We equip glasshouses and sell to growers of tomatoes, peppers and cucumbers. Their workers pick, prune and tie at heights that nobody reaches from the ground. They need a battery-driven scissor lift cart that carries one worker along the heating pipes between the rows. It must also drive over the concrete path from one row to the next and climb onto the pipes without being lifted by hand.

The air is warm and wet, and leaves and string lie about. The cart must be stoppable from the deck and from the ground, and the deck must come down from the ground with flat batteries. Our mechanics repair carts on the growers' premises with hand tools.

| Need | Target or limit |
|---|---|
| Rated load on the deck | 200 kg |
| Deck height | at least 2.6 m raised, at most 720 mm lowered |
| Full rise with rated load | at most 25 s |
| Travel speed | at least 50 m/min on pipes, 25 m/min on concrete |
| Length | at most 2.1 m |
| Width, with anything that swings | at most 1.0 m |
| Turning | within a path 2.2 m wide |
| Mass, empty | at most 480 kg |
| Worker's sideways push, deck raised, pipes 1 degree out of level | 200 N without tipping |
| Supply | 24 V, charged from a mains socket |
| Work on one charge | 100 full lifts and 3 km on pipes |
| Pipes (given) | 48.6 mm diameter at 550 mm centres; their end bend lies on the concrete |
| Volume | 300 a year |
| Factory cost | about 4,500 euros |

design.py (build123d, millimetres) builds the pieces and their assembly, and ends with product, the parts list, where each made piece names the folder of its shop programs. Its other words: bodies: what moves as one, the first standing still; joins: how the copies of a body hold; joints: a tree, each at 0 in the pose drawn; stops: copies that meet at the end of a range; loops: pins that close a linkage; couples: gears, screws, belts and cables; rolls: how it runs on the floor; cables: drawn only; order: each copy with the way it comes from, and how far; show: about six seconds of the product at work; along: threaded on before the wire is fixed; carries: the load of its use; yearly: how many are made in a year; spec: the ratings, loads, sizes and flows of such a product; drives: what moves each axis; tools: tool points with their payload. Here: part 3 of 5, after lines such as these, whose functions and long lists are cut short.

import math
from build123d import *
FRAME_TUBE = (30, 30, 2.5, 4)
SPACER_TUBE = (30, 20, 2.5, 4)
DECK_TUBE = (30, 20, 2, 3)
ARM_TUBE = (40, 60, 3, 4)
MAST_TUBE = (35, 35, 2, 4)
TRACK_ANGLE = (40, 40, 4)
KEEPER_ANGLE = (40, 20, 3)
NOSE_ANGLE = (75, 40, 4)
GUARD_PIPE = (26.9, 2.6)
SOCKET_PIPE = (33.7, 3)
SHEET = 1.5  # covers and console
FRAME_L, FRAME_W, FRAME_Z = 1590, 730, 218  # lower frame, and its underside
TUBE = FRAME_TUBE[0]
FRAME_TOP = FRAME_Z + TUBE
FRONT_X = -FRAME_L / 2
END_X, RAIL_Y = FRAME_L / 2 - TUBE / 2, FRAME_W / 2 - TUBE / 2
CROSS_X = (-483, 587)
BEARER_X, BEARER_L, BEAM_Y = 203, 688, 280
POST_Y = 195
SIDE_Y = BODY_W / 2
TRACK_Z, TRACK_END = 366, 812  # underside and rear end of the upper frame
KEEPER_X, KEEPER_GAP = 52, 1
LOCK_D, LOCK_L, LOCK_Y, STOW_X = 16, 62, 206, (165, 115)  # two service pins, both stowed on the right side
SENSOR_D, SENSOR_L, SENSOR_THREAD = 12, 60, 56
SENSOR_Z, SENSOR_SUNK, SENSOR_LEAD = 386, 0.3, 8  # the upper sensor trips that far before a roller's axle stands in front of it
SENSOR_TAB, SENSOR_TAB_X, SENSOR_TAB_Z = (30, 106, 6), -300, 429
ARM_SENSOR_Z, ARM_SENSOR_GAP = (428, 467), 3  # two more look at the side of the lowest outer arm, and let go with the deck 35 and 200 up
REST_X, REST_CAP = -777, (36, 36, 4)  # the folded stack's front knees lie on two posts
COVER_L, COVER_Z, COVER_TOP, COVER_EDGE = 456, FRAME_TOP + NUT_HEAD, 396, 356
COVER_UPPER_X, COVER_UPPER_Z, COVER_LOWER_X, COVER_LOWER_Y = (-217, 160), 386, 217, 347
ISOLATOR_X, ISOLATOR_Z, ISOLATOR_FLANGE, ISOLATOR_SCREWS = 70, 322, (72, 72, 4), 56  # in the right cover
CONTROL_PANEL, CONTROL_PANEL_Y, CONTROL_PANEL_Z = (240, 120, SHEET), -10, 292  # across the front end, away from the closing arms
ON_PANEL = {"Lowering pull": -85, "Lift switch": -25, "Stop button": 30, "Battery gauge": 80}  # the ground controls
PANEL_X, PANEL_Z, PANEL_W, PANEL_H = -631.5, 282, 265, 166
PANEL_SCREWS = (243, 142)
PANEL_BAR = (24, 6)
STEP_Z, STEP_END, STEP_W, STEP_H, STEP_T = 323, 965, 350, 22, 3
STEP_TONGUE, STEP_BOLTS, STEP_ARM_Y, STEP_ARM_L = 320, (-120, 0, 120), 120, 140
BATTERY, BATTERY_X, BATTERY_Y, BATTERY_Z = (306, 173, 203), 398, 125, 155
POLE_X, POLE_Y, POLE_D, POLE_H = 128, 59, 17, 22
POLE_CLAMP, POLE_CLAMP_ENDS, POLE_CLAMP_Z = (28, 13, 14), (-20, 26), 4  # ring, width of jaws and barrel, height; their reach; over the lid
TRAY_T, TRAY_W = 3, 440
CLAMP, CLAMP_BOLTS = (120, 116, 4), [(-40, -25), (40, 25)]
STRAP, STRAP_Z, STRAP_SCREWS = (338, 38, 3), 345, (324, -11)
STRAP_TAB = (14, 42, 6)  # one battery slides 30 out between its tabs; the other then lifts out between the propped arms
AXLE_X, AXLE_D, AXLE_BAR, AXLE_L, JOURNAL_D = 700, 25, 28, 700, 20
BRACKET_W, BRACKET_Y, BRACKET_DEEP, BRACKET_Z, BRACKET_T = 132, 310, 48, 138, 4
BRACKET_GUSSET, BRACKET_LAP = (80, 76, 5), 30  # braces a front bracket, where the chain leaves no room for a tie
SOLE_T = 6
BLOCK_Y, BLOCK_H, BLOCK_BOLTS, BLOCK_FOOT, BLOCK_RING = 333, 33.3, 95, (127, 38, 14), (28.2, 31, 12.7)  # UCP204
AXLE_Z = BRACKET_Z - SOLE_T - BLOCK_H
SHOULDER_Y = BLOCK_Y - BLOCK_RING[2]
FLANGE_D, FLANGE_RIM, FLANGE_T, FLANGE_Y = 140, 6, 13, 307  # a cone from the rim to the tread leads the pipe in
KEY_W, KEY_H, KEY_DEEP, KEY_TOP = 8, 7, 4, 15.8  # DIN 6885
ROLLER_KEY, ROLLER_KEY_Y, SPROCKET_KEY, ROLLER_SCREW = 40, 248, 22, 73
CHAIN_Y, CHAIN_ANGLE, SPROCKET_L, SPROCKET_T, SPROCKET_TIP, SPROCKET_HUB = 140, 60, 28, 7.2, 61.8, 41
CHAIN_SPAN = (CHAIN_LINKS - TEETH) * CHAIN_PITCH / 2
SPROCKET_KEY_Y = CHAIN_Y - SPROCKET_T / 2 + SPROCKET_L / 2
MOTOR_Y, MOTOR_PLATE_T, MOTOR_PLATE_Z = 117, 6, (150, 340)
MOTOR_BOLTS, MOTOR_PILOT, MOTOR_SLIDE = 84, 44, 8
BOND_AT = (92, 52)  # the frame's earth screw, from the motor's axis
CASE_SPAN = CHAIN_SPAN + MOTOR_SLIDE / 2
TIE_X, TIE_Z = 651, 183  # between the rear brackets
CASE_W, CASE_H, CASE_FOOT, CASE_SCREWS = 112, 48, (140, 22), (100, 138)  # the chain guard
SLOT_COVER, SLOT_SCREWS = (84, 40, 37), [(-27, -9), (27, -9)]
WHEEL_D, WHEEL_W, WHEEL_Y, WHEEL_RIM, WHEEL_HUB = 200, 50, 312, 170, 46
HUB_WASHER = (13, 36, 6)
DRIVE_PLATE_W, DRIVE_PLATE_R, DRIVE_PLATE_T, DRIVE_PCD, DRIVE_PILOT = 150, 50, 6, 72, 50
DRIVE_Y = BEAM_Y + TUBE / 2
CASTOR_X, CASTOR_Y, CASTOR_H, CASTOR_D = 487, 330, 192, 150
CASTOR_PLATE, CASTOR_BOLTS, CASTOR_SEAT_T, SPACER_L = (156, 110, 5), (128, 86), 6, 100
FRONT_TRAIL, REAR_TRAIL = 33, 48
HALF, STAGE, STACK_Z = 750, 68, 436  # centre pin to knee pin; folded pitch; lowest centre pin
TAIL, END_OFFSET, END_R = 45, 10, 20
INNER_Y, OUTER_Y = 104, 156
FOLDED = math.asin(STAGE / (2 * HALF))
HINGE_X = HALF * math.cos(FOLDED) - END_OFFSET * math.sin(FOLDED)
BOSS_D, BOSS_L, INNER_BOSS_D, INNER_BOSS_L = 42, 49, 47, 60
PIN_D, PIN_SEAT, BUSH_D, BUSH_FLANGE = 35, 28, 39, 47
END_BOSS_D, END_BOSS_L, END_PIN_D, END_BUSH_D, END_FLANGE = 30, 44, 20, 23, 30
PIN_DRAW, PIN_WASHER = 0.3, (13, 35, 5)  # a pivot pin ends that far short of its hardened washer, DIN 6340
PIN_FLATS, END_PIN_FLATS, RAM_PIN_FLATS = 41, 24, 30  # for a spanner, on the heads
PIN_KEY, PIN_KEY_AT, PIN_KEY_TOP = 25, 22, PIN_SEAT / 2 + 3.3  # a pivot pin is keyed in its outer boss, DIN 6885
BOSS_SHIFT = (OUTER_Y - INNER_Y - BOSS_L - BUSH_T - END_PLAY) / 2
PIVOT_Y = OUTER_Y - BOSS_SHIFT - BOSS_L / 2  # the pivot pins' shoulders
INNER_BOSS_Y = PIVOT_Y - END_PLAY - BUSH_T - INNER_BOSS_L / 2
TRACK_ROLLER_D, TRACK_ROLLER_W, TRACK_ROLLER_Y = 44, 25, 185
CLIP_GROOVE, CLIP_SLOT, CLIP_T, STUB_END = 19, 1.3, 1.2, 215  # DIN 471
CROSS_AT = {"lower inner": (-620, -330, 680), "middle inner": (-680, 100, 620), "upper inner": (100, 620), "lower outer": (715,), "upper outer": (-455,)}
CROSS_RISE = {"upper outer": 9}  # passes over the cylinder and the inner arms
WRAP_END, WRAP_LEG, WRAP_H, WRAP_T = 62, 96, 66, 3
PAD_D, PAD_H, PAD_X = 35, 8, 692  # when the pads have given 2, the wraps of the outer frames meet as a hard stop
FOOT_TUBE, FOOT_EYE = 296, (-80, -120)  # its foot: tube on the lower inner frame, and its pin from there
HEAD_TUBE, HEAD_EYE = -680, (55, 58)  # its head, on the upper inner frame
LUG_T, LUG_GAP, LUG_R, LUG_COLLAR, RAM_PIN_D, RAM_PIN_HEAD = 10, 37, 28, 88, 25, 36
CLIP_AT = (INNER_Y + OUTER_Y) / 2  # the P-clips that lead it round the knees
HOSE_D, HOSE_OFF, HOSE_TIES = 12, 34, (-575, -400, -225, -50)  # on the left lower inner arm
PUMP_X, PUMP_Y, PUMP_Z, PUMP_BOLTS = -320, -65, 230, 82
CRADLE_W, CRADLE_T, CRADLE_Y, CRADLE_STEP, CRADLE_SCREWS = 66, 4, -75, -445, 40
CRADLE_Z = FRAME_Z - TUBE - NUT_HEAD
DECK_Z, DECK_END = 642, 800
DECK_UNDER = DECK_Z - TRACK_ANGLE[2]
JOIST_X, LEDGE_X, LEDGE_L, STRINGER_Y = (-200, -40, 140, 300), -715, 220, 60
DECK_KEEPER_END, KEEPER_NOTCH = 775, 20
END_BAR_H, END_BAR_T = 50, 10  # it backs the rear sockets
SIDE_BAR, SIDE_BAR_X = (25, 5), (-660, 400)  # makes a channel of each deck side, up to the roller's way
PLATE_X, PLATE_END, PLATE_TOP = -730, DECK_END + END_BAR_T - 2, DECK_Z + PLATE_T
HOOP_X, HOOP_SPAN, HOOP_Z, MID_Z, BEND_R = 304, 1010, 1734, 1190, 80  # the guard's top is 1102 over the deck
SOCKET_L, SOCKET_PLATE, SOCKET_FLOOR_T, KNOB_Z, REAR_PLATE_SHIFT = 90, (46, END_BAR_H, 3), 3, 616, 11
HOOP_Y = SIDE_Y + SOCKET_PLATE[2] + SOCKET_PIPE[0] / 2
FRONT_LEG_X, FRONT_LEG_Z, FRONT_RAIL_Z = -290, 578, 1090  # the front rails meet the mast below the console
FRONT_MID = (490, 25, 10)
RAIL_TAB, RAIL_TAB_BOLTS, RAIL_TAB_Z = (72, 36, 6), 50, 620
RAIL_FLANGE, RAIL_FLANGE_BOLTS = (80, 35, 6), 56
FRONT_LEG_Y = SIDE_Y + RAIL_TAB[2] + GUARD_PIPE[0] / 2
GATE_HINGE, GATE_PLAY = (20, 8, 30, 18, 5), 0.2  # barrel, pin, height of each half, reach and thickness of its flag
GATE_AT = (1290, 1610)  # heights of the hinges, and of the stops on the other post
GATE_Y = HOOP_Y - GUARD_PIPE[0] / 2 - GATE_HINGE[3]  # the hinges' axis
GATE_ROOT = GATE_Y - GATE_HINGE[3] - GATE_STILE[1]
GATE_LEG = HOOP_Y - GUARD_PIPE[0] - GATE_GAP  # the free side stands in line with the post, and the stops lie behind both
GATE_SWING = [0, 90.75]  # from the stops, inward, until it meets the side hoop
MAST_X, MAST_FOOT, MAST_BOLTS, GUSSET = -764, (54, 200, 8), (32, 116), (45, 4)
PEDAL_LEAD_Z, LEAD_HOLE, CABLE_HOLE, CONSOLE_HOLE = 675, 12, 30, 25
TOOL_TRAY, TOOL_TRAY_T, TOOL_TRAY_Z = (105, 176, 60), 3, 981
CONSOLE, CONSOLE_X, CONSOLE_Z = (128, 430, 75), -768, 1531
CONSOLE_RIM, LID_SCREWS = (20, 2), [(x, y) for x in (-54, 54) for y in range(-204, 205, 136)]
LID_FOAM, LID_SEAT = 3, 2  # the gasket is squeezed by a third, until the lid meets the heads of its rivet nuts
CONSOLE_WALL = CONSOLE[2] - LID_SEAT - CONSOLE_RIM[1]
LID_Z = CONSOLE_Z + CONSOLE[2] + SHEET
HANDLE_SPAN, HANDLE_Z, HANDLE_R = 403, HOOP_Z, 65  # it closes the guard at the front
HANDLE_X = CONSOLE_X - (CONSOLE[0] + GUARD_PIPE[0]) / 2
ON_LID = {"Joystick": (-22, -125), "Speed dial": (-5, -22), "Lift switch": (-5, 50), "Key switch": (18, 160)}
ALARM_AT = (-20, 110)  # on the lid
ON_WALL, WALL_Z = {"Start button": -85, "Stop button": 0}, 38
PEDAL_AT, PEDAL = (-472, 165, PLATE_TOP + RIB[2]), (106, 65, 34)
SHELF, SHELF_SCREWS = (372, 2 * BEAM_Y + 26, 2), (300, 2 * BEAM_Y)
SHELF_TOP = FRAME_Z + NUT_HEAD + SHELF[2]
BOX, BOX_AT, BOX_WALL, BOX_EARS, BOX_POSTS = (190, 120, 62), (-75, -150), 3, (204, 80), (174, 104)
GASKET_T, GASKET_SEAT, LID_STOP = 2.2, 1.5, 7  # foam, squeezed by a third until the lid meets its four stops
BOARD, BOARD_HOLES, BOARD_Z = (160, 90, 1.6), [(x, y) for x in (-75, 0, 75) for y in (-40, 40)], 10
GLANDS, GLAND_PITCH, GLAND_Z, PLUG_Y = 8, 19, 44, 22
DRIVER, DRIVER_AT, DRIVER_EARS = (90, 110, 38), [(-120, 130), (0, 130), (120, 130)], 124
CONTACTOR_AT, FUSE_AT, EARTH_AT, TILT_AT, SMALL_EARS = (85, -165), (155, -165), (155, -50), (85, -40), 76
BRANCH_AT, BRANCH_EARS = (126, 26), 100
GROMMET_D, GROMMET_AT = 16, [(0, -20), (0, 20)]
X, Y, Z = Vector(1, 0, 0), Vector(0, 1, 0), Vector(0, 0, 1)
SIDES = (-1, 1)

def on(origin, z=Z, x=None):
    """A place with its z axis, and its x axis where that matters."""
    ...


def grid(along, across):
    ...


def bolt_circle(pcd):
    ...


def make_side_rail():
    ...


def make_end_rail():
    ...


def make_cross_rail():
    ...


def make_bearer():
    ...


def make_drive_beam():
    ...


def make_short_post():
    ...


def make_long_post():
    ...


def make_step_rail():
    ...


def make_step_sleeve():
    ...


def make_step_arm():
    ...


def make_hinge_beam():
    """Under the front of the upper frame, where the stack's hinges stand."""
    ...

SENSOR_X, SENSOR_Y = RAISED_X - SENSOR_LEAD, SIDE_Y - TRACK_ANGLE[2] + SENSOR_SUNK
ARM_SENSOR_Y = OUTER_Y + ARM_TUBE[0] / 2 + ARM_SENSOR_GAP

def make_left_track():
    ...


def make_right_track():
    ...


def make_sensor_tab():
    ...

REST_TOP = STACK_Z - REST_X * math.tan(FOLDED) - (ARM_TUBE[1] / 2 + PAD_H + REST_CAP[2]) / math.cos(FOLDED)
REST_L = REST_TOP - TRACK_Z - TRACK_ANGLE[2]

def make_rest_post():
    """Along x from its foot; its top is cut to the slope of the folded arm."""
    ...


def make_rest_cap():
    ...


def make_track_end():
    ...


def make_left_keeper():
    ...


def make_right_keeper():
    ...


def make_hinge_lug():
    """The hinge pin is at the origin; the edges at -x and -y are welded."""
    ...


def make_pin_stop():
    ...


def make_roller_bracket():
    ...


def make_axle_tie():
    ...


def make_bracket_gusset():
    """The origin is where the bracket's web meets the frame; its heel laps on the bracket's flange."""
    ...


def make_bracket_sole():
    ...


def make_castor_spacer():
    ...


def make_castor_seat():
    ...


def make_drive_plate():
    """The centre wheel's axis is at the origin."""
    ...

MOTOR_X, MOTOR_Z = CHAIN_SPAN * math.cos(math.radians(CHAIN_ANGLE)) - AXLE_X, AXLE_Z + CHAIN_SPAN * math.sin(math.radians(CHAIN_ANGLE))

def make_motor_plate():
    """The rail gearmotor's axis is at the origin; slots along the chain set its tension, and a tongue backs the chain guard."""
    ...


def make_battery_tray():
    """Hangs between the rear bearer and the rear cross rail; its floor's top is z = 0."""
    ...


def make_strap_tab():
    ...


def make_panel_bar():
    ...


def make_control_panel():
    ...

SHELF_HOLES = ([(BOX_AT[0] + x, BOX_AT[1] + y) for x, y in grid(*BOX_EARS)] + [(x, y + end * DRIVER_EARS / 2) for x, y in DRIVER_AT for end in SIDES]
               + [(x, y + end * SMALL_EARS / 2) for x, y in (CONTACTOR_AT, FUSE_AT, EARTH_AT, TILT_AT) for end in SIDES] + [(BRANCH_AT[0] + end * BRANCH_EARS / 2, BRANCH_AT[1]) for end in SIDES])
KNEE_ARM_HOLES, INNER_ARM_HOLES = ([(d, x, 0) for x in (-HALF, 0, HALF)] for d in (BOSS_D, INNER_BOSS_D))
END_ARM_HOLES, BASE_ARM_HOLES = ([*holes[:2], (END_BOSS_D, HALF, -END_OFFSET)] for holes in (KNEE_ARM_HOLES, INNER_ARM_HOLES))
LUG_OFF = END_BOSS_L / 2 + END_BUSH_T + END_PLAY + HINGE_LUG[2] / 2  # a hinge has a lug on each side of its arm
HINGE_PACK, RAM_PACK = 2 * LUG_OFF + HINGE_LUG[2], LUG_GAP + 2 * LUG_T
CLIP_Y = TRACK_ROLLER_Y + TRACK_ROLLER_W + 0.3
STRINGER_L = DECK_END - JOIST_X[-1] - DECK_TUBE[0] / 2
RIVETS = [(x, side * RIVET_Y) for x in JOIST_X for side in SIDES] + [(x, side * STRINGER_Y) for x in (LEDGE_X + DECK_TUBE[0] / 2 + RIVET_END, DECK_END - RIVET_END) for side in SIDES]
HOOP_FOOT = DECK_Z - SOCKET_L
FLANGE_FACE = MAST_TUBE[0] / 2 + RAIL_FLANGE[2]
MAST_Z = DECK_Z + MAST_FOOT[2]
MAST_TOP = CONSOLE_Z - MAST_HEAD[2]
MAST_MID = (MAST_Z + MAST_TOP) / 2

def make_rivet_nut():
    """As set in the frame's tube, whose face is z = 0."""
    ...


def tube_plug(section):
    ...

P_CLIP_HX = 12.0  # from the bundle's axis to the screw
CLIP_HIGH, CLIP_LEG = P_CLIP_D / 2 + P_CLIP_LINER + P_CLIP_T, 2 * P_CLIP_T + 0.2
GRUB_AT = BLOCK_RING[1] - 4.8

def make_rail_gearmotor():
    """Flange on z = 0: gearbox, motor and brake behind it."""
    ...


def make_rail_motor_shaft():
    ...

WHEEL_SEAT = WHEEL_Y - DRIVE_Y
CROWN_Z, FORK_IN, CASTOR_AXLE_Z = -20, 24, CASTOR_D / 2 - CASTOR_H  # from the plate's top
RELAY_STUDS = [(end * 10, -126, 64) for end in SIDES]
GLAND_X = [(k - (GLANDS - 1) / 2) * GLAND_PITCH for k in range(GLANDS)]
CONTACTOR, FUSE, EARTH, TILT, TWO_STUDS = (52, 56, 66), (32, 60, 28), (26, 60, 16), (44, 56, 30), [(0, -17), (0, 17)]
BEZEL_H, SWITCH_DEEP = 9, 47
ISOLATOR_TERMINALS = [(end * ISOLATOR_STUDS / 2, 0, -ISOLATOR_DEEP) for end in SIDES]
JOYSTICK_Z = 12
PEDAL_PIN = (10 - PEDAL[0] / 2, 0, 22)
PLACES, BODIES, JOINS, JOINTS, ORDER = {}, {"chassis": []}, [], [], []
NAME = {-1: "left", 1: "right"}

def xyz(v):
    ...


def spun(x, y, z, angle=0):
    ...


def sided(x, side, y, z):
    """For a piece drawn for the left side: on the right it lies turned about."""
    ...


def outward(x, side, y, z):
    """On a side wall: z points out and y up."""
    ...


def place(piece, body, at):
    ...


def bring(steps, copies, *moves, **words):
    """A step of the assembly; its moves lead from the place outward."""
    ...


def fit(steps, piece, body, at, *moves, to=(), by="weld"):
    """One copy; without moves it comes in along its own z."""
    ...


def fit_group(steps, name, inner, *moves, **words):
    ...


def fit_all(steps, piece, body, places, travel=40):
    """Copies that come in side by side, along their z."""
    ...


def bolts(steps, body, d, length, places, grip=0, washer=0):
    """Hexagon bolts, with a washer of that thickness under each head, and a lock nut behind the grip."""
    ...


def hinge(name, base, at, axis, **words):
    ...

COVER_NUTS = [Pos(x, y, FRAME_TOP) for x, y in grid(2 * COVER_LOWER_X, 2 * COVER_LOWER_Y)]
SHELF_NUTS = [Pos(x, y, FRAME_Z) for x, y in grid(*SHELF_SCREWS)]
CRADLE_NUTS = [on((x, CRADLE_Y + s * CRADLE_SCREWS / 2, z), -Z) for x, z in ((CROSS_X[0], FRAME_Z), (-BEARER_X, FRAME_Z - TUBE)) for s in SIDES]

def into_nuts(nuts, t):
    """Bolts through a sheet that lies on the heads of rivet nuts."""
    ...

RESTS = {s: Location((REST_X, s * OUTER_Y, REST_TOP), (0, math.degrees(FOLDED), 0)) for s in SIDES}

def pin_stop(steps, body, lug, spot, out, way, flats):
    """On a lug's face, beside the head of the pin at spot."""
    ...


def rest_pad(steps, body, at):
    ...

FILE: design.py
def chassis():
    steps, mid, low = [], FRAME_Z + TUBE / 2, FRAME_Z - TUBE / 2

    def weld(piece, at, move, *to):
        return fit(steps, piece, "chassis", at, 100 * move, to=to)

    rails = {s: weld("Side rail", sided(0, s, RAIL_Y, mid), Z) for s in SIDES}
    ends = {e: weld("End rail", spun(e * END_X, 0, mid, 90 * e), e * X, *rails.values()) for e in SIDES}
    crosses = {e: weld("Cross rail", spun(x, 0, mid, 90), Z, *rails.values()) for e, x in zip(SIDES, CROSS_X)}
    bearers = {e: weld("Bearer", spun(e * BEARER_X, 0, low, 90), -Z, *rails.values()) for e in SIDES}
    posts, brackets, spacers = {}, {-1: [], 1: []}, []
    for s in SIDES:
        beam = weld("Drive beam", Pos(0, s * BEAM_Y, low), -Z, *bearers.values())
        weld("Drive plate", outward(0, s, DRIVE_Y, WHEEL_D / 2), -Z, beam)
        posts[s] = [weld("Short post", on((x, s * POST_Y, (FRAME_TOP + TRACK_Z) / 2), s * Y, Z), Z, rail) for x, rail in ((-END_X, ends[-1]), (CROSS_X[1], crosses[1]), (END_X, ends[1]))]
        posts[s] += [weld("Long post", on((e * BEARER_X, s * POST_Y, (FRAME_Z + TRACK_Z) / 2), s * Y, Z), Z, bearers[e]) for e in SIDES]
        for e in SIDES:
            bracket = weld("Roller bracket", outward(e * AXLE_X, s, BRACKET_Y, (FRAME_Z + BRACKET_Z) / 2), -Z, rails[s])
            brackets[e].append(bracket)
            weld("Bracket sole", spun(e * AXLE_X, s * (BRACKET_Y + BRACKET_DEEP / 2), BRACKET_Z - SOLE_T, 90 - 90 * s), -Z, bracket)
            spacers.append(weld("Castor spacer", Pos(e * CASTOR_X, s * RAIL_Y, FRAME_Z - SPACER_TUBE[1] / 2), -Z, rails[s]))
            weld("Castor seat", Pos(e * CASTOR_X, s * CASTOR_Y, CASTOR_H), -Z, spacers[-1])
    under = STEP_Z - STEP_T - SPACER_TUBE[1] / 2
    rung = weld("Step rail", spun(END_X, 0, under, 90), X, posts[-1][2], posts[1][2])
    for y in STEP_BOLTS:
        weld("Step sleeve", Pos(END_X, y, under - SPACER_TUBE[1] / 2), Z, rung)
    spacers += [weld("Step arm", Pos((FRAME_L + STEP_ARM_L) / 2, s * STEP_ARM_Y, under), X, rung) for s in SIDES]
    hinge_beam = weld("Hinge beam", spun(-END_X, 0, TRACK_Z - TUBE / 2, 90), -X, posts[-1][0], posts[1][0])
    weld("Control panel", on((FRONT_X + TUBE + SHEET, CONTROL_PANEL_Y, CONTROL_PANEL_Z), -X, -Y), X, ends[-1], hinge_beam)
    weld("Motor plate", on((MOTOR_X, MOTOR_Y + MOTOR_PLATE_T, MOTOR_Z), -Y), -3 * Z, ends[-1], crosses[-1])
    for s, bracket in zip(SIDES, brackets[-1]):
        weld("Bracket gusset", on((-AXLE_X - (BRACKET_W + BRACKET_GUSSET[2]) / 2, s * BRACKET_Y, FRAME_Z), -s * X, -s * Y), -Z, bracket, ends[-1])
    weld("Axle tie", spun(TIE_X, 0, TIE_Z, 90), -Z, *brackets[1])
    weld("Battery tray", Pos(BATTERY_X, 0, BATTERY_Z), -Z, bearers[1], crosses[1])
    tracks = {s: weld(f"{NAME[s].title()} track", sided(0, s, SIDE_Y, TRACK_Z), Z, *posts[s]) for s in SIDES}
    front, _ = (weld("Track end", spun(x, 0, TRACK_Z, 90 * e), Z, *tracks.values()) for e, x in zip(SIDES, (FRONT_X, TRACK_END)))
    JOINS.append([front, hinge_beam, "weld"])
    weld("Sensor tab", outward(SENSOR_TAB_X, 1, SIDE_Y - TRACK_ANGLE[2] - SENSOR_TAB[2], SENSOR_TAB_Z), Z, tracks[1])
    for s in SIDES:
        weld(f"{NAME[s].title()} keeper", on((0, s * (SIDE_Y + KEEPER_ANGLE[2]), KEEPER_TOP), -Z, s * X), Z, tracks[s])
        _, lug = (weld("Hinge lug", on((-HINGE_X, s * (INNER_Y + e * LUG_OFF), HINGE_Z), -Y), Z, front) for e in (1, -1))
        pin_stop(steps, "chassis", lug, Vector(-HINGE_X, s * (INNER_Y - HINGE_PACK / 2), HINGE_Z), -s * Y, Z, END_PIN_FLATS)
        rest = weld("Rest post", on((REST_X, s * OUTER_Y, REST_TOP - REST_L), X, Z), Z, front)
        weld("Rest cap", RESTS[s], Z, rest)
        for e in SIDES:
            weld("Strap tab", outward(BATTERY_X + e * STRAP_SCREWS[0] / 2, s, SIDE_Y - STRAP_TAB[2], TRACK_Z - STRAP_TAB[1] / 2), s * Y / 2, tracks[s])
    for e, rail in zip(SIDES, (ends[-1], crosses[-1])):
        weld("Panel bar", outward(PANEL_X + e * PANEL_SCREWS[0] / 2, -1, SIDE_Y - PANEL_BAR[1], PANEL_Z), -2 * Z, tracks[-1], rail)
    for e in SIDES:
        for s in SIDES:
            fit(steps, "Bearer plug", "chassis", on((e * BEARER_X, s * BEARER_L / 2, low), s * Y), to=[bearers[e]], by="press")
        for spacer, at in zip(spacers, PLACES["Castor spacer"]):
            fit(steps, "Spacer plug", "chassis", at * on((e * SPACER_L / 2, 0, 0), e * X), 14 * e * X, 60 * math.copysign(1, at.position.Y) * Y, to=[spacer], by="press")
    for arm, at in zip(spacers[-2:], PLACES["Step arm"]):
        fit(steps, "Spacer plug", "chassis", at * on((STEP_ARM_L / 2, 0, 0), X), to=[arm], by="press")
    for at in RESTS.values():
        rest_pad(steps, "chassis", at * Pos(0, 0, REST_CAP[2]))
    for at in COVER_NUTS + SHELF_NUTS + CRADLE_NUTS:
        fit(steps, "Rivet nut", "chassis", at, 15 * at.z_axis.direction)
    fit_group(ORDER, "chassis", steps, 100 * Z)


HINGE_Z = STACK_Z - HALF * math.sin(FOLDED) - END_OFFSET * math.cos(FOLDED)
DECK_HINGE_Z = 2 * (STACK_Z + STAGE) - HINGE_Z
KEEPER_TOP = TRACK_Z + TRACK_ANGLE[2] + TRACK_ROLLER_D + KEEPER_GAP + KEEPER_ANGLE[2]
ROLLER_MID = TRACK_ROLLER_Y + TRACK_ROLLER_W / 2
CHAIN = on((-AXLE_X, 0, AXLE_Z), Y, X.rotate(Axis.Y, -CHAIN_ANGLE))
RAIL_MOTOR = CHAIN * Pos(CHAIN_SPAN, 0, MOTOR_Y)
BOND = on((MOTOR_X + BOND_AT[0], MOTOR_Y, MOTOR_Z + BOND_AT[1]), -Y)
PUMP = Pos(PUMP_X, PUMP_Y, PUMP_Z)


def rail_axle(name, at, driven):
    steps, along, key_top = [], at.z_axis.direction, AXLE_D / 2 - KEY_DEEP + KEY_H
    fit(steps, "Rail axle", name, at)
    hinge(name, "chassis", at.position, -Y)
    if driven:
        fit(steps, "Sprocket key", name, at * on((AXLE_D / 2 - KEY_DEEP, 0, SPROCKET_KEY_Y), X, Z))
        fit(steps, "Axle sprocket", name, at * Pos(0, 0, CHAIN_Y), 220 * along)
        fit(steps, "Set screw M6x8", name, at * on((key_top + 8, 0, CHAIN_Y + SPROCKET_L / 2), X))
    for s in SIDES:
        roller, ring = at * on((0, 0, s * FLANGE_Y), -s * Z), at * on((0, 0, s * SHOULDER_Y), s * Z)
        fit(steps, "Roller key", name, at * on((AXLE_D / 2 - KEY_DEEP, 0, s * ROLLER_KEY_Y), X, Z))
        fit(steps, "Rail roller", name, roller, 150 * s * along)
        fit(steps, "Roller spacer", name, at * on((0, 0, s * FLANGE_Y), s * Z), 60 * s * along)
        block = on((at.position.X, s * BLOCK_Y, BRACKET_Z - SOLE_T), -Z)
        bring(steps, [place("Pillow block", "chassis", block), place("Bearing ring", name, ring)], 60 * s * along)
        fit(steps, "Set screw M6x5", name, ring * on((JOURNAL_D / 2 + 5, 0, GRUB_AT), X), 7 * at.x_axis.direction)
        fit(steps, "Set screw M8x10", name, roller * on((key_top + 10, 0, ROLLER_SCREW), X))
    fit_group(ORDER, name, steps, -200 * Z)
    feet = [on((at.position.X + x, y, BRACKET_Z - SOLE_T - BLOCK_FOOT[2]), -Z) for x, y in grid(BLOCK_BOLTS, 2 * BLOCK_Y)]
    bolts(ORDER, "chassis", 10, 35, feet, BLOCK_FOOT[2] + SOLE_T, 2)


def rail_drive():
    shaft = RAIL_MOTOR * Rot(0, 0, 90)
    bring(ORDER, [place("Rail gearmotor", "chassis", RAIL_MOTOR), place("Rail motor shaft", "rail motor", shaft)], -48 * Y, 300 * Z)
    hinge("rail motor", "chassis", shaft.position, -Y)
    bolts(ORDER, "chassis", 8, 20, [RAIL_MOTOR * Pos(x, y, MOTOR_PLATE_T) for x, y in grid(MOTOR_BOLTS, MOTOR_BOLTS)], washer=1.6)
    fit(ORDER, "Motor sprocket", "rail motor", shaft * Pos(0, 0, CHAIN_Y - MOTOR_Y), 28 * Y, 60 * Z, -16 * Y, 200 * Z)
    fit(ORDER, "Set screw M6x8", "rail motor", shaft * on((SPROCKET_HUB / 2, 0, CHAIN_Y - MOTOR_Y + SPROCKET_L / 2), X))
    rail_axle("front axle", CHAIN * Rot(0, 0, 90), True)
    rail_axle("rear axle", Pos(2 * AXLE_X, 0, 0) * CHAIN * Rot(0, 0, 90), False)
    ORDER.append({"put": [place("Chain", "chassis", CHAIN * Pos(0, 0, CHAIN_Y))], "in_place": "wound"})  # laid on open, and closed with its connecting link
    for angle in (0, 180):
        guard = CHAIN * spun(CASE_SPAN / 2, 0, MOTOR_Y + MOTOR_PLATE_T, angle)
        fit(ORDER, "Chain guard", "chassis", guard, 26 * Y, 24 * guard.y_axis.direction, -350 * CHAIN.x_axis.direction)
        bolts(ORDER, "chassis", 6, 8, [guard * Pos(x, y, SHEET) for x, y in grid(*CASE_SCREWS) if y > 0])
    fit(ORDER, "Blind grommet", "chassis", CHAIN * Pos(CASE_SPAN, 0, MOTOR_Y + MOTOR_PLATE_T + CASE_H), 10 * Y)  # closes the guard's eye over the motor's shaft
    cover = on((-AXLE_X, MOTOR_Y, AXLE_Z), -Y)
    fit(ORDER, "Slot cover", "chassis", cover, -120 * Z)
    bolts(ORDER, "chassis", 6, 8, [cover * Pos(x, y, SHEET) for x, y in SLOT_SCREWS])


def boots(steps, unit, places):
    for at in places:
        fit(steps, "Stud boot", "chassis", at, 20 * at.z_axis.direction, to=[unit], by="press")


def power_unit():
    steps, under = [], CRADLE_Z - CRADLE_T
    fit(steps, "Pump cradle", "chassis", Pos(PUMP_X, CRADLE_Y, CRADLE_Z))
    bring(steps, [place(piece, "chassis", PUMP) for piece in ("Pump manifold", "Pump motor", "Pump cap", "Oil tank")], 100 * Z)
    JOINS.append(["Pump cap-1", "Pump motor-1", "press"])
    boots(steps, "Pump motor-1", [PUMP * on(spot, -Y) for spot in RELAY_STUDS])
    bolts(steps, "chassis", 10, 20, [on((PUMP_X + e * PUMP_BOLTS / 2, PUMP_Y, under), -Z) for e in SIDES])
    fit_group(ORDER, "power unit", steps, -200 * Z)
    into_nuts(CRADLE_NUTS, CRADLE_T)


def floor_gear():
    for s in SIDES:
        name, case, shaft = f"{NAME[s]} wheel", on((0, s * DRIVE_Y, WHEEL_D / 2), s * Y), on((0, s * DRIVE_Y, WHEEL_D / 2), s * Y, Z)
        bring(ORDER, [place("Wheel gearmotor", "chassis", case), place("Wheel motor shaft", name, shaft)], -66 * s * Y, -200 * Z)
        hinge(name, "chassis", shaft.position, -Y)
        bolts(ORDER, "chassis", 8, 16, [case * Pos(x, y, DRIVE_PLATE_T) for x, y in bolt_circle(DRIVE_PCD)])
        bring(ORDER, [place(piece, name, shaft * Pos(0, 0, WHEEL_SEAT)) for piece in ("Wheel centre", "Wheel tyre")], 100 * s * Y)
        fit(ORDER, "Hub washer", name, shaft * Pos(0, 0, WHEEL_SEAT + WHEEL_HUB))
        fit(ORDER, "Cap screw M12x30", name, shaft * Pos(0, 0, WHEEL_SEAT + WHEEL_HUB + HUB_WASHER[2]))
    for e, end, trail in ((-1, "Front", FRONT_TRAIL), (1, "Rear", REAR_TRAIL)):
        for s in SIDES:
            name, top = f"{end.lower()} {NAME[s]} castor", spun(e * CASTOR_X, s * CASTOR_Y, CASTOR_H, 90 + 90 * e)
            wheel = top * on((trail, 0, CASTOR_AXLE_Z), Y)
            parts = [place(f"{end} castor plate", "chassis", top), place(f"{end} castor fork", name, top), place(f"{end} castor wheel", name + " wheel", wheel)]
            bring(ORDER, parts + ([place("Rear castor tyre", name + " wheel", wheel)] if e > 0 else []), -100 * Z)
            hinge(name, "chassis", top.position, Z)
            hinge(name + " wheel", name, wheel.position, -Y)
            bolts(ORDER, "chassis", 10, 25, [top * on((x, y, -CASTOR_PLATE[2]), -Z) for x, y in grid(*CASTOR_BOLTS)], CASTOR_PLATE[2] + CASTOR_SEAT_T)


WORKS = {"Stop button": ("slide", [-4, 0], True), "Start button": ("slide", [-2.5, 0], False), "Joystick": ("hinge", [-14, 14], False), "Speed dial": ("hinge", [-135, 135], True),
         "Lift switch": ("hinge", [-45, 45], False), "Key switch": ("hinge", [0, 90], True), "Isolator": ("hinge", [0, 90], True)}  # its joint, its travel, and whether it stays set
# The joystick also leans sideways, to steer; only its fore-and-aft joint is listed


def control(steps, piece, actuator, body, at):
    """A switch through a sheet, and the joint of what the hand works."""
    (kind, travel, stays), name, out = WORKS[piece], f"{body} {piece.lower()}", at.z_axis.direction
    pair = [place(piece, body, at), place(actuator, name, at)]
    bring(steps, pair, 70 * out)
    spot, axis = (at.position + JOYSTICK_Z * out, Y) if piece == "Joystick" else (at.position, out)
    JOINTS.append({"name": name, "type": kind, "on": body, "moves": name, "at": xyz(spot), "axis": xyz(axis), "range": travel, "holds_by": pair if stays else "hand"})


def panel_device(steps, piece, actuator, body, at, *way):
    """A 22 mm device, and the contact block that is screwed on it from behind."""
    control(steps, piece, actuator, body, at)
    fit(steps, piece + " contacts", body, at, *(way or [-14 * at.z_axis.direction]))


def panel_fitting(steps, body, at, *copies):
    """A 22 mm fitting through a sheet, and its nut."""
    out = at.z_axis.direction
    bring(steps, list(copies), (SWITCH_DEEP + 5) * out)
    fit(steps, "Panel nut", body, at, -55 * out, *[200 * Z] * (body == "chassis"))


def ground_controls():
    at = {name: on((FRONT_X + TUBE, y, CONTROL_PANEL_Z), -X, -Y) for name, y in ON_PANEL.items()}
    for name, actuator in (("Stop button", "Stop button head"), ("Lift switch", "Lift switch grip")):
        panel_device(ORDER, name, actuator, "chassis", at[name], 55 * X, 200 * Z)
    panel_fitting(ORDER, "chassis", at["Battery gauge"], place("Battery gauge", "chassis", at["Battery gauge"]))
    pull = at["Lowering pull"] * Rot(0, 0, 90)
    panel_fitting(ORDER, "chassis", pull, place("Lowering pull", "chassis", pull), place("Lowering pull grip", "lowering pull", pull))
    JOINTS.append({"name": "lowering pull", "type": "slide", "on": "chassis", "moves": "lowering pull", "at": xyz(pull.position), "axis": xyz(-X), "range": [0, 12], "holds_by": "hand"})


ISOLATOR = outward(ISOLATOR_X, 1, SIDE_Y + SHEET, ISOLATOR_Z)

def isolator(steps):
    screws = [ISOLATOR * Pos(x, y, 0) for x, y in grid(ISOLATOR_SCREWS, ISOLATOR_SCREWS)]
    control(steps, "Isolator", "Isolator grip", "chassis", ISOLATOR)
    fit_all(steps, "Screw M4x12", "chassis", [at * Pos(0, 0, ISOLATOR_FLANGE[2]) for at in screws])
    fit_all(steps, "Lock nut M4", "chassis", [at * on((0, 0, -SHEET), -Z) for at in screws])
    boots(steps, "Isolator-1", [ISOLATOR * on(spot, -Z) for spot in ISOLATOR_TERMINALS])


POLES = {(e, s): spun(BATTERY_X + e * POLE_X, s * (BATTERY_Y - POLE_Y), BATTERY_Z + BATTERY[2], angle)
         for e, s, angle in ((-1, -1, -90), (-1, 1, 180), (1, -1, 90), (1, 1, -90))}  # by end and side; each clamp points along its cable


def electrics():
    face = outward(PANEL_X, -1, SIDE_Y, PANEL_Z)
    fit(ORDER, "Charger", "chassis", face, -50 * Y, 30 * Z, -26 * Y, 200 * Z)
    fit(ORDER, "Charger panel", "chassis", face * Pos(0, 0, 2), -20 * Y, 200 * Z)
    bolts(ORDER, "chassis", 6, 10, [face * Pos(x, y, 2 + SHEET) for x, y in grid(*PANEL_SCREWS)])
    bolts(ORDER, "chassis", 6, 8, [BOND], washer=1.6)

    steps, box = [], Pos(*BOX_AT, SHELF_TOP)
    fit(steps, "Shelf", "chassis", Pos(0, 0, SHELF_TOP - SHELF[2]))
    fit_all(steps, "Grommet", "chassis", [Pos(x, y, SHELF_TOP) for x, y in GROMMET_AT])
    units = [("Control box", BOX_AT), *[("Motor driver", at) for at in DRIVER_AT], ("Contactor", CONTACTOR_AT), ("Main fuse", FUSE_AT), ("Minus bar", EARTH_AT), ("Tilt switch", TILT_AT)]
    for piece, at in units:
        fit(steps, piece, "chassis", Pos(*at, SHELF_TOP))
    fit(steps, "Branch fuses", "chassis", spun(*BRANCH_AT, SHELF_TOP, 90))
    fit_all(steps, "Screw M4x12", "chassis", [Pos(x, y, SHELF_TOP + 3) for x, y in SHELF_HOLES])
    fit_all(steps, "Lock nut M4", "chassis", [on((x, y, SHELF_TOP - SHELF[2]), -Z) for x, y in SHELF_HOLES])
    for unit, at, size in (("Contactor-1", CONTACTOR_AT, CONTACTOR), ("Main fuse-1", FUSE_AT, FUSE), ("Minus bar-1", EARTH_AT, EARTH)):
        boots(steps, unit, [Pos(at[0] + x, at[1] + y, SHELF_TOP + size[2]) for x, y in TWO_STUDS])
    fit_all(steps, "Cable gland", "chassis", [box * on((x, BOX[1] / 2, GLAND_Z), Y, Z) for x in GLAND_X], 12)
    fit(steps, "Control board", "chassis", box * Pos(0, 0, BOARD_Z), 80 * Z)
    fit_all(steps, "Screw M3x6", "chassis", [box * Pos(x, y, BOARD_Z + BOARD[2]) for x, y in BOARD_HOLES], 70)
    fit(steps, "Box gasket", "chassis", box * Pos(0, 0, BOX[2] - GASKET_SEAT))
    fit(steps, "Box lid", "chassis", box * Pos(0, 0, BOX[2]))
    fit_all(steps, "Screw M4x12", "chassis", [box * Pos(x, y, BOX[2] + BOX_WALL) for x, y in grid(*BOX_POSTS)])
    fit_group(ORDER, "electrics", steps, 40 * Z, -700 * Y)
    into_nuts(SHELF_NUTS, SHELF[2])

    top = BATTERY_Z + BATTERY[2]
    for s in SIDES:
        fit(ORDER, "Battery", "chassis", sided(BATTERY_X, s, BATTERY_Y, BATTERY_Z), -36 * s * Y, 300 * Z, to=["Battery tray-1"], by="rests")
    fit(ORDER, "Battery clamp", "chassis", Pos(BATTERY_X, 0, top), 100 * Z)
    bolts(ORDER, "chassis", 8, 220, [Pos(BATTERY_X + x, y, top + CLAMP[2]) for x, y in CLAMP_BOLTS], CLAMP[2] + BATTERY[2] + TRAY_T)
    for (e, s), at in POLES.items():
        clamp = fit(ORDER, "Pole clamp", "chassis", at * Pos(0, 0, POLE_CLAMP_Z), to=[f"Battery-{SIDES.index(s) + 1}"], by="clamp")
        fit(ORDER, "Plus boot" if e == s else "Minus boot", "chassis", at, to=[clamp], by="press")
    for s in SIDES:
        strap = outward(BATTERY_X, s, SIDE_Y, STRAP_Z)
        fit(ORDER, "Battery strap", "chassis", strap, 150 * s * Y)
        bolts(ORDER, "chassis", 6, 10, [strap * Pos(e * STRAP_SCREWS[0] / 2, STRAP_SCREWS[1], STRAP[2]) for e in SIDES])


STAGES = ("lower", "middle", "upper")
FRAMES = {f"{stage} {kind}": Location((0, 0, STACK_Z + k * STAGE), (0, lean * math.degrees(FOLDED), 0)) for k, stage in enumerate(STAGES) for kind, lean in (("inner", -1), ("outer", 1))}
END_ARMS = {"lower outer": Rot(0, 0, 0), "lower inner": Rot(0, 0, 180), "upper inner": Rot(180, 0, 0), "upper outer": Rot(0, 180, 0)}
RAM_LUGS = {"lower inner": ("Foot lug", FOOT_TUBE, FOOT_EYE), "upper inner": ("Head lug", HEAD_TUBE, HEAD_EYE)}
WRAPS = {"lower outer": (-1,), "middle outer": SIDES, "upper outer": (1,)}
PADS = {"lower outer": PAD_X, "middle outer": -PAD_X}
RAM_FOOT, RAM_HEAD = ((FRAMES[name] * Pos(x + eye[0], 0, eye[1])).position for name, (_, x, eye) in RAM_LUGS.items())
RAM_WAY = (RAM_HEAD - RAM_FOOT).normalized()


def lug_way(name):
    """From a ram pin, level into its lug."""
    return math.copysign(1, -RAM_LUGS[name][2][0]) * FRAMES[name].x_axis.direction


def scissor_frame(order, name, *moves, **words):
    """Two arms and their cross tubes, welded, with bosses, bushes and rollers."""
    steps, frame, inner, rolls = [], FRAMES[name], name.endswith("inner"), name in ("lower outer", "upper inner")
    y, flip = INNER_Y if inner else OUTER_Y, END_ARMS.get(name, Rot(0, 0, 0))
    arm, holes = ([("End arm", END_ARM_HOLES), ("Base arm", BASE_ARM_HOLES)] if name in END_ARMS else [("Middle arm", KNEE_ARM_HOLES), ("Middle inner arm", INNER_ARM_HOLES)])[inner]
    arms = {-1: fit(steps, arm, name, frame * Pos(0, -y, 0) * flip)}
    tubes = [fit(steps, "Inner cross tube" if inner else "Outer cross tube", name, frame * spun(x, 0, CROSS_RISE.get(name, 0), 90), 100 * Y, to=[arms[-1]]) for x in CROSS_AT.get(name, ())]
    if name in RAM_LUGS:
        lug, x, eye = RAM_LUGS[name]
        tubes.append(fit(steps, "Lug tube", name, frame * spun(x, 0, 0, 90), 100 * Y, to=[arms[-1]]))
        left, _ = (fit(steps, lug, name, frame * on((x, s * (LUG_GAP + LUG_T) / 2, 0), -Y), 150 * Y, to=tubes[-1:]) for s in SIDES)
        pin_stop(steps, name, left, (frame * Pos(x + eye[0], -RAM_PACK / 2, eye[1])).position, -Y, lug_way(name), RAM_PIN_FLATS)
    arms[1] = fit(steps, arm, name, frame * Pos(0, y, 0) * flip, 100 * Y, to=tubes)
    for e in WRAPS.get(name, ()):
        fit(steps, "End wrap", name, frame * spun(e * HALF, 0, 0, 90 - 90 * e), 120 * e * frame.x_axis.direction, to=arms.values())
    for s in SIDES:
        for d, x, z in holes:
            spot = (frame * flip * Pos(x, 0, z)).position
            at = on(spot, s * Y)
            if d == END_BOSS_D and rolls:
                fit(steps, "Upper stub" if inner else "Lower stub", name, at, 150 * s * Y, to=[arms[s]])
                roller = f"{name.split()[0]} {NAME[s]} roller"
                parts = []
                shell = fit(parts, "Track roller", roller, at * Pos(0, 0, ROLLER_MID))
                fit(parts, "Roller bush", roller, at * Pos(0, 0, TRACK_ROLLER_Y), to=[shell], by="press")
                fit_group(steps, roller, parts, 40 * s * Y)
                fit(steps, "Circlip", name, at * Pos(0, 0, CLIP_Y + (CLIP_SLOT - CLIP_T) / 2))
                hinge(roller, name, spot + s * ROLLER_MID * Y, -Y)
                continue
            piece, bush, length, middle = (("Hinge boss", "Hinge bush", END_BOSS_L, y) if d == END_BOSS_D else
                                           ("Inner boss", "Pivot bush", INNER_BOSS_L, INNER_BOSS_Y) if inner else ("Outer boss", None, BOSS_L, y - BOSS_SHIFT))
            boss = fit(steps, piece, name, on(spot + s * middle * Y, s * Y, Z), 70 * s * Y, to=[arms[s]])
            for e in SIDES if bush else ():
                fit(steps, bush, name, at * on((0, 0, middle + e * length / 2), e * Z), to=[boss], by="press")
        for _, x, _ in [hole for hole in holes if hole[0] == INNER_BOSS_D and hole[1]]:
            fit(steps, "Heavy arm plug", name, frame * Pos(0, s * y, 0) * flip * on((x + math.copysign(TAIL, x), 0, 0), x * X), to=[arms[s]], by="press")
        if name in PADS:
            rest_pad(steps, name, frame * Pos(PADS[name], s * y, ARM_TUBE[1] / 2))
    fit_group(order, name, steps, *moves, **words)


def retain(order, body, at, *washer_way):
    """The washer and bolt on a pin's tip."""
    out = at.z_axis.direction
    fit(order, "Pin washer", body, at, *(washer_way or [8 * out]))
    return fit(order, "Bolt M12x25", body, at * Pos(0, 0, PIN_WASHER[2]), 26 * out)


def hinge_pins(body, spot, arm_y, pin_way=(), washer_way=()):
    """A pin on each side, pushed in from the middle through both lugs."""
    for s in SIDES:
        at = on(spot + s * (arm_y + HINGE_PACK / 2) * Y, s * Y)
        fit(ORDER, "Hinge pin", body, at, *[Vector(x, s * y, z) for x, y, z in [(0, -72, 0), *pin_way]])
        retain(ORDER, body, at, *[Vector(x, s * y, z) for x, y, z in washer_way])


def pivot(outer, x, order=ORDER):
    """A keyed pin on each side, pushed in from the middle and drawn against its shoulder."""
    spot = (FRAMES[outer] * Pos(x, 0, 0)).position
    for s in SIDES:
        steps, at = [], on(spot + s * PIVOT_Y * Y, s * Y, Z)
        copy = fit(steps, "Pivot pin", outer, at)
        fit(steps, "Pin key", outer, at * on((PIN_SEAT / 2 - KEY_DEEP, 0, PIN_KEY_AT), X, Z))
        fit_group(order, f"keyed {copy.lower()}", steps, -118 * s * Y)
        screw = retain(order, outer, at * Pos(0, 0, BOSS_L))
        if not x:
            fit(order, "Pivot cap", outer, at * Pos(0, 0, BOSS_L + PIN_WASHER[2]), 15 * s * Y, to=[screw], by="press")
    return spot


def ram_pin(body, spot, *way):
    at = on(spot + RAM_PACK / 2 * Y, Y, lug_way(body).cross(Y))
    fit(ORDER, "Ram pin", body, at, *way)
    retain(ORDER, body, at)


RAM_STROKE = 670  # to the upper sensor; the piston has 8 to spare at each end
LOOPS = []


def scissor():
    def loop(a, b, spot, **words):
        LOOPS.append({"between": [a, b], "at": xyz(spot), "axis": xyz(Y), **words})

    def swung(spot, angle):
        return {"at": xyz(spot), "axis": xyz(Y), "angle": angle}

    scissor_frame(ORDER, "lower outer", -730 * X, 300 * Z, turn=swung((HINGE_X, 0, HINGE_Z), 4))
    scissor_frame(ORDER, "lower inner", 300 * Z)
    hinge_pins("chassis", Vector(-HINGE_X, 0, HINGE_Z), INNER_Y, washer_way=[(0, 60, 0), (0, 0, 200)])
    hinge("lower inner", "chassis", (-HINGE_X, 0, HINGE_Z), -Y)
    hinge("lower outer", "lower inner", pivot("lower outer", 0), Y)
    loop("chassis", "lower left roller", (HINGE_X, -ROLLER_MID, HINGE_Z), type="slot", along=xyz(X))
    scissor_frame(ORDER, "middle outer", 300 * Z)
    hinge("middle outer", "lower inner", pivot("middle outer", HALF), Y)
    scissor_frame(ORDER, "middle inner", 300 * Z)
    hinge("middle inner", "lower outer", pivot("lower outer", -HALF), -Y)
    loop("middle inner", "middle outer", pivot("middle outer", 0))

    across = Y.cross(RAM_WAY)
    bring(ORDER, [place("Ram barrel", "ram barrel", on(RAM_FOOT, RAM_WAY, across)), place("Ram rod", "ram rod", on(RAM_HEAD, RAM_WAY, across))], 1100 * RAM_WAY)
    ram_pin("lower inner", RAM_FOOT, -90 * Y, -100 * X, -300 * Y)
    hinge("ram barrel", "lower inner", RAM_FOOT, -Y)
    JOINTS.append({"name": "lift", "type": "slide", "on": "ram barrel", "moves": "ram rod", "at": xyz(RAM_HEAD), "axis": xyz(RAM_WAY), "range": [0, RAM_STROKE]})

    stage = []  # the upper frames are put together crosswise, and closed
    scissor_frame(stage, "upper outer", 300 * Z)
    scissor_frame(stage, "upper inner", 900 * Z, turn=swung(FRAMES["upper inner"].position, -87))
    loop("upper inner", "upper outer", pivot("upper outer", 0, stage))
    fit_group(ORDER, "upper stage", stage, 300 * Z)
    hinge("upper outer", "middle inner", pivot("upper outer", HALF), Y)
    hinge("upper inner", "middle outer", pivot("middle outer", -HALF), -Y)
    ram_pin("upper inner", RAM_HEAD, -62 * Y, 100 * Z)
    loop("upper inner", "ram rod", RAM_HEAD)
    deck()
    hinge_pins("deck", Vector(-HINGE_X, 0, DECK_HINGE_Z), OUTER_Y, pin_way=[(0, 0, -28), (-100, 0, 0)], washer_way=[(0, 8, 0), (0, 0, -40), (0, 100, 0)])
    hinge("deck", "upper outer", (-HINGE_X, 0, DECK_HINGE_Z), -Y)
    loop("deck", "upper left roller", (HINGE_X, -ROLLER_MID, DECK_HINGE_Z), type="slot", along=xyz(X))


POST_X = {e: HOOP_X + e * HOOP_SPAN / 2 for e in SIDES}
WELD_NUT = {8: (14, 6.5), 10: (17, 8)}  # DIN 929


def deck():
    steps, mid = [], DECK_Z - DECK_TUBE[1] / 2

    def weld(piece, at, move, *to):
        return fit(steps, piece, "deck", at, 60 * move, to=to)

    sides = {s: weld(f"{NAME[s].title()} deck side", on((0, s * SIDE_Y, DECK_Z), -Z, s * X), Z) for s in SIDES}
    nose = weld("Deck nose", on((FRONT_X, 0, DECK_Z), -Z, Y), Z, *sides.values())
    joists = [weld("Joist", spun(x, 0, mid, 90), -Z, *sides.values()) for x in JOIST_X]
    last = weld("Deck end", on((DECK_END, 0, DECK_Z - END_BAR_H / 2), X), X, *sides.values())
    ledge = weld("Ledge", spun(LEDGE_X, 0, mid - NOSE_ANGLE[2], -90), -Z, nose)
    for x, y in grid(*MAST_BOLTS):
        weld("Weld nut M8", on((MAST_X + x, y, DECK_UNDER), -Z), -Z, nose)
    for s in SIDES:
        for x, angle, ends in ((LEDGE_X, 180, (ledge, joists[0])), (JOIST_X[-1], 0, (joists[-1], last))):
            weld("Stringer", spun(x + (DECK_TUBE[0] + STRINGER_L) / 2, s * STRINGER_Y, mid, angle), -Z, *ends)
        inside, toe = SIDE_Y - TRACK_ANGLE[2], DECK_Z - TRACK_ANGLE[1]
        corner = weld("Deck corner", on((FRONT_X, s * (SIDE_Y - TRACK_ANGLE[0] + inside) / 2, (toe + DECK_UNDER) / 2), X), -X, sides[s], nose)
        weld("Hinge lug", on((-HINGE_X, s * (OUTER_Y + LUG_OFF), DECK_HINGE_Z), Y), -Z, sides[s], corner)
        lug = weld("Hinge lug", on((-HINGE_X, s * (OUTER_Y - LUG_OFF), DECK_HINGE_Z), Y), -Z, nose)
        pin_stop(steps, "deck", lug, Vector(-HINGE_X, s * (OUTER_Y - HINGE_PACK / 2), DECK_HINGE_Z), -s * Y, -Z, END_PIN_FLATS)
        for e in SIDES:
            weld("Weld nut M8", on((FRONT_LEG_X + e * RAIL_TAB_BOLTS / 2, s * inside, RAIL_TAB_Z), -s * Y), -s * Y / 2, sides[s])
        weld("Side bar", Pos(sum(SIDE_BAR_X) / 2, s * (inside - SIDE_BAR[0] / 2), toe), -Z, sides[s])
        weld("Deck keeper", sided((KEEPER_X + DECK_KEEPER_END) / 2, s, SIDE_Y + KEEPER_ANGLE[2], DECK_UNDER - TRACK_ROLLER_D - KEEPER_GAP - KEEPER_ANGLE[2]), -Z, sides[s])
        for e, x in POST_X.items():
            plate = weld("Socket plate", outward(x - REAR_PLATE_SHIFT * (e > 0), s, SIDE_Y, DECK_Z - END_BAR_H / 2), s * Y, sides[s], *[last] * (e > 0))
            socket = weld("Socket", on((x, s * HOOP_Y, DECK_Z), Z, s * Y), s * Y, plate)
            weld("Socket floor", Pos(x, s * HOOP_Y, HOOP_FOOT - SOCKET_FLOOR_T), -Z, socket)
            weld("Weld nut M10", outward(x, s, HOOP_Y + SOCKET_PIPE[0] / 2, KNOB_Z), s * Y, socket)
    fit(steps, "Cable gland", "deck", on((MAST_X, 0, DECK_UNDER), -Z))
    fit_group(ORDER, "deck", steps, -28.5 * X, 200 * Z)


def mast():
    steps, half = [], MAST_TUBE[0] / 2

    def weld(piece, at, move, *to):
        return fit(steps, piece, "deck", at, 100 * move, to=to)

    foot = weld("Mast foot", Pos(MAST_X, 0, DECK_Z), Z)
    tube = weld("Mast", on((MAST_X, 0, MAST_MID), X, Z), Z, foot)
    head = weld("Mast head", Pos(CONSOLE_X, 0, MAST_TOP), Z, tube)
    tub = weld("Console", Pos(CONSOLE_X, 0, CONSOLE_Z), Z, head)
    ends = [weld("Console end", outward(CONSOLE_X, s, CONSOLE[1] / 2 - SHEET, CONSOLE_Z), s * Y, tub) for s in SIDES]
    mouth = Pos(CONSOLE_X, 0, CONSOLE_Z + CONSOLE_WALL + CONSOLE_RIM[1])
    weld("Console rim", mouth * Pos(0, 0, -CONSOLE_RIM[1]), Z, tub, *ends)
    weld("Tool tray", Pos(MAST_X + half + TOOL_TRAY[0] / 2, 0, TOOL_TRAY_Z), X, tube)
    handle = weld("Handle", spun(HANDLE_X, 0, CONSOLE_Z, 90), -X, tub)
    for s in SIDES:
        weld("Gusset", on((MAST_X, s * half, MAST_Z), s * X, s * Y), s * Y, tube, foot)
        weld("Gusset", on((MAST_X, s * half, MAST_TOP), -s * X, s * Y), s * Y, tube, head)
        weld("Mast sleeve", on((MAST_X, -half, FRONT_RAIL_Z + s * RAIL_FLANGE_BOLTS / 2), Y), Y, tube)
    for s in SIDES:
        fit(steps, "Pipe plug", "deck", on((HANDLE_X, s * HANDLE_SPAN / 2, CONSOLE_Z), -Z), to=[handle], by="press")
    fit(steps, "Lead sleeve", "deck", on((MAST_X + half, 0, PEDAL_LEAD_Z), X))
    fit(steps, "Console grommet", "deck", Pos(MAST_X, 0, CONSOLE_Z + SHEET))
    for name, y in ON_WALL.items():
        panel_device(steps, name, name + " head", "deck", on((CONSOLE_X + CONSOLE[0] / 2, y, CONSOLE_Z + WALL_Z), X), -26 * X, 100 * Z)
    fit_all(steps, "Lid nut", "deck", [mouth * Pos(x, y, 0) for x, y in LID_SCREWS], 15)
    fit(steps, "Console gasket", "deck", mouth * Pos(0, 0, (LID_SEAT - LID_FOAM) / 2))
    lid = []
    fit(lid, "Console lid", "deck", Pos(CONSOLE_X, 0, LID_Z - SHEET))
    for name, (x, y) in ON_LID.items():
        panel_device(lid, name, name + " grip", "deck", Pos(CONSOLE_X + x, y, LID_Z))
    alarm = Pos(CONSOLE_X + ALARM_AT[0], ALARM_AT[1], LID_Z)
    panel_fitting(lid, "deck", alarm, place("Alarm", "deck", alarm))
    fit_group(steps, "console lid", lid, 60 * Z, 170 * X)
    fit_all(steps, "Screw M5x12", "deck", [Pos(CONSOLE_X + x, y, LID_Z) for x, y in LID_SCREWS])
    fit_group(ORDER, "mast", steps, 100 * Z)
    bolts(ORDER, "deck", 8, 20, [Pos(MAST_X + x, y, MAST_Z) for x, y in grid(*MAST_BOLTS)])


def guards():
    for s in SIDES:
        steps = []
        rail = fit(steps, f"{NAME[s].title()} front rail", "deck", Pos(FRONT_LEG_X, s * FRONT_LEG_Y, FRONT_LEG_Z))
        tab = outward(FRONT_LEG_X, s, SIDE_Y, RAIL_TAB_Z)
        fit(steps, "Rail tab", "deck", tab, -40 * s * Y, to=[rail])
        fit(steps, "Front mid rail", "deck", outward((MAST_X + FRONT_LEG_X) / 2, s, FRONT_LEG_Y - GUARD_PIPE[0] / 2 - FRONT_MID[2], MID_Z), -40 * s * Y, to=[rail])
        fit(steps, "Rail flange", "deck", on((MAST_X, s * MAST_TUBE[0] / 2, FRONT_RAIL_Z), s * Y, Z), -40 * s * Y, to=[rail])
        fit(steps, "Pipe plug", "deck", on((FRONT_LEG_X, s * FRONT_LEG_Y, FRONT_LEG_Z), -Z), to=[rail], by="press")
        fit_group(ORDER, f"{NAME[s]} front rail", steps, 300 * s * Y)
        bolts(ORDER, "deck", 8, 20, [tab * Pos(e * RAIL_TAB_BOLTS / 2, 0, RAIL_TAB[2]) for e in SIDES], washer=1.6)

        steps, sleeves = [], []
        hoop = fit(steps, "Side hoop", "deck", Pos(HOOP_X, s * HOOP_Y, HOOP_FOOT))
        fit(steps, "Mid rail", "deck", Pos(HOOP_X, s * HOOP_Y, MID_Z), -700 * Z, to=[hoop])
        for z in GATE_AT:
            if s < 0:
                fit(steps, "Gate stop", "deck", on((POST_X[1] + GUARD_PIPE[0] / 2, -(HOOP_Y + GATE_LEG) / 2, z), X), to=[hoop])
                continue
            at = Pos(POST_X[1], GATE_Y, z)
            pair = [place("Gate hinge", "deck", at), place("Gate hinge sleeve", "gate", at)]
            bring(steps, pair, -60 * Y)
            JOINS.append([pair[0], hoop, "weld"])
            sleeves.append(pair[1])
        if s > 0:
            stile = fit(steps, "Gate stile", "gate", on((POST_X[1], GATE_Y - GATE_HINGE[3], (HOOP_Z + MID_Z) / 2), -Y), to=sleeves)
            fit(steps, "Gate", "gate", Pos(POST_X[1], GATE_ROOT, HOOP_Z), -40 * Y, to=[stile])
            hinge("gate", "deck", (POST_X[1], GATE_Y, GATE_AT[0]), -Z, range=GATE_SWING, holds_by="hand")  # its springs close it
        fit_group(ORDER, f"{NAME[s]} hoop", steps, 150 * Z)
        fit_all(ORDER, "Star knob", "deck", [outward(x, s, HOOP_Y + GUARD_PIPE[0] / 2 + 20, KNOB_Z) for x in POST_X.values()])
    bolts(ORDER, "deck", 8, 60, [outward(MAST_X, -1, FLANGE_FACE, FRONT_RAIL_Z + e * RAIL_FLANGE_BOLTS / 2) for e in SIDES], 2 * FLANGE_FACE, 1.6)


TIES = {"lower inner": (-1, (-655, -380, -160, 80, 245, 450, 630)), "middle outer": (1, (620, 370, 120, -120, -370, -620)),
        "upper inner": (1, (-640, -420, -240, -50)), "upper outer": (1, (-130, -330))}  # the edge that the cable lies at, and x on the frame, along the cable
CLIPS = {e: FRAMES["middle outer"] * on((e * (HALF + WRAP_END), CLIP_AT, 0), e * X, e * Z) for e in SIDES}


def tie_on(piece, name, x, hand, edge):
    """A tie round a frame's left or right arm; what it holds lies on the face away from the other frames."""
    inner = name.endswith("inner")
    at = FRAMES[name] * on((x, hand * (INNER_Y if inner else OUTER_Y), 0), edge * Z, hand * edge * (-X if inner else X))
    arm = [copy for copy in BODIES[name] if " arm-" in copy][hand > 0]
    ORDER.append({"put": [place(piece, name, at)], "in_place": "tied"})
    JOINS.append([BODIES[name][-1], arm, "tie"])


def trim():
    plate = fit(ORDER, "Tread plate", "deck", Pos(0, 0, DECK_Z))
    fit_all(ORDER, "Rivet", "deck", [Pos(x, y, PLATE_TOP) for x, y in RIVETS])
    mast()
    guards()
    bring(ORDER, [place("Pedal base", "deck", Pos(*PEDAL_AT)), place("Pedal", "pedal", Pos(*PEDAL_AT))], 100 * Z)
    hinge("pedal", "deck", Vector(PEDAL_AT) + PEDAL_PIN, Y, range=[0, 3], holds_by=["Pedal base-1", "Pedal-1"])
    JOINS.append(["Pedal base-1", plate, "rests"])
    for name, (edge, stations) in TIES.items():
        for x in stations:
            tie_on("Cable tie", name, x, 1, edge)
    for x in HOSE_TIES:
        tie_on("Hose tie", "lower inner", x, -1, -1)
    for at in CLIPS.values():
        bring(ORDER, [place(piece, "middle outer", at * Pos(-P_CLIP_HX, 0, 0)) for piece in ("P-clip band", "P-clip liner")], 40 * at.z_axis.direction)
        fit(ORDER, "Screw M5x8", "middle outer", at * Pos(0, 0, CLIP_LEG))
    fit(ORDER, "Height sensor", "chassis", outward(SENSOR_X, 1, SENSOR_Y, SENSOR_Z))
    fit(ORDER, "Sensor nut", "chassis", outward(SENSOR_X, 1, SIDE_Y, SENSOR_Z), SENSOR_L * Y)
    for z in ARM_SENSOR_Z:
        fit(ORDER, "Height sensor", "chassis", outward(SENSOR_TAB_X, 1, ARM_SENSOR_Y, z))
        fit(ORDER, "Sensor nut", "chassis", outward(SENSOR_TAB_X, 1, SIDE_Y - TRACK_ANGLE[2], z), SENSOR_L * Y)
    for x in STOW_X:
        fit(ORDER, "Lock pin", "chassis", Pos(x, LOCK_Y, KEEPER_TOP), 70 * Z, to=["Right keeper-1"], by="rests")
    for s in SIDES:
        steps = []
        fit(steps, f"{NAME[s].title()} cover", "chassis", sided(0, s, SIDE_Y, COVER_Z))
        if s > 0:
            isolator(steps)
        fit_group(ORDER, f"{NAME[s]} cover", steps, 200 * s * Y)
        fit_all(ORDER, "Screw M4x6", "chassis", [outward(x, s, SIDE_Y + SHEET, COVER_UPPER_Z) for x in COVER_UPPER_X])
    into_nuts(COVER_NUTS, SHEET)
    fit(ORDER, "Step", "chassis", Pos(END_X, 0, STEP_Z - STEP_T), 180 * X)
    bolts(ORDER, "chassis", 8, 35, [Pos(END_X, y, STEP_Z) for y in STEP_BOLTS], SPACER_TUBE[1] + STEP_T)


chassis()
ground_controls()
rail_drive()
power_unit()
electrics()
floor_gear()
scissor()
trim()


def placed(piece, part):
    return [at * part for at in PLACES[piece]]


if __name__ == "__main__":
    assembly = Compound(children=[
        *placed("Side rail", make_side_rail()),  # Side rail
        *placed("End rail", make_end_rail()),  # End rail
        *placed("Cross rail", make_cross_rail()),  # Cross rail
        *placed("Bearer", make_bearer()),  # Bearer
        *placed("Drive beam", make_drive_beam()),  # Drive beam
        *placed("Drive plate", make_drive_plate()),  # Drive plate
        *placed("Short post", make_short_post()),  # Short post
        *placed("Long post", make_long_post()),  # Long post
        *placed("Roller bracket", make_roller_bracket()),  # Roller bracket
        *placed("Bracket sole", make_bracket_sole()),  # Bracket sole
        *placed("Castor spacer", make_castor_spacer()),  # Castor spacer
        *placed("Castor seat", make_castor_seat()),  # Castor seat
        *placed("Step rail", make_step_rail()),  # Step rail
        *placed("Step sleeve", make_step_sleeve()),  # Step sleeve
        *placed("Step arm", make_step_arm()),  # Step arm
        *placed("Hinge beam", make_hinge_beam()),  # Hinge beam
        *placed("Control panel", make_control_panel()),  # Control panel
        *placed("Axle tie", make_axle_tie()),  # Axle tie
        *placed("Motor plate", make_motor_plate()),  # Motor plate
        *placed("Bracket gusset", make_bracket_gusset()),  # Bracket gusset
        *placed("Battery tray", make_battery_tray()),  # Battery tray
        *placed("Left track", make_left_track()),  # Left track
        *placed("Right track", make_right_track()),  # Right track
        *placed("Track end", make_track_end()),  # Track end
        *placed("Sensor tab", make_sensor_tab()),  # Sensor tab
        *placed("Left keeper", make_left_keeper()),  # Left keeper
        *placed("Hinge lug", make_hinge_lug()),  # Hinge lug
        *placed("Pin stop", make_pin_stop()),  # Pin stop
        *placed("Rest post", make_rest_post()),  # Rest post
        *placed("Rest cap", make_rest_cap()),  # Rest cap
        *placed("Strap tab", make_strap_tab()),  # Strap tab
        *placed("Right keeper", make_right_keeper()),  # Right keeper
        *placed("Panel bar", make_panel_bar()),  # Panel bar
        *placed("Bearer plug", tube_plug(FRAME_TUBE)),  # Bearer plug
        *placed("Spacer plug", tube_plug(SPACER_TUBE)),  # Spacer plug
        *placed("Rivet nut", make_rivet_nut()),  # Rivet nut
        *placed("Rail gearmotor", make_rail_gearmotor()),  # Rail gearmotor
        *placed("Rail motor shaft", make_rail_motor_shaft()),  # Rail motor shaft
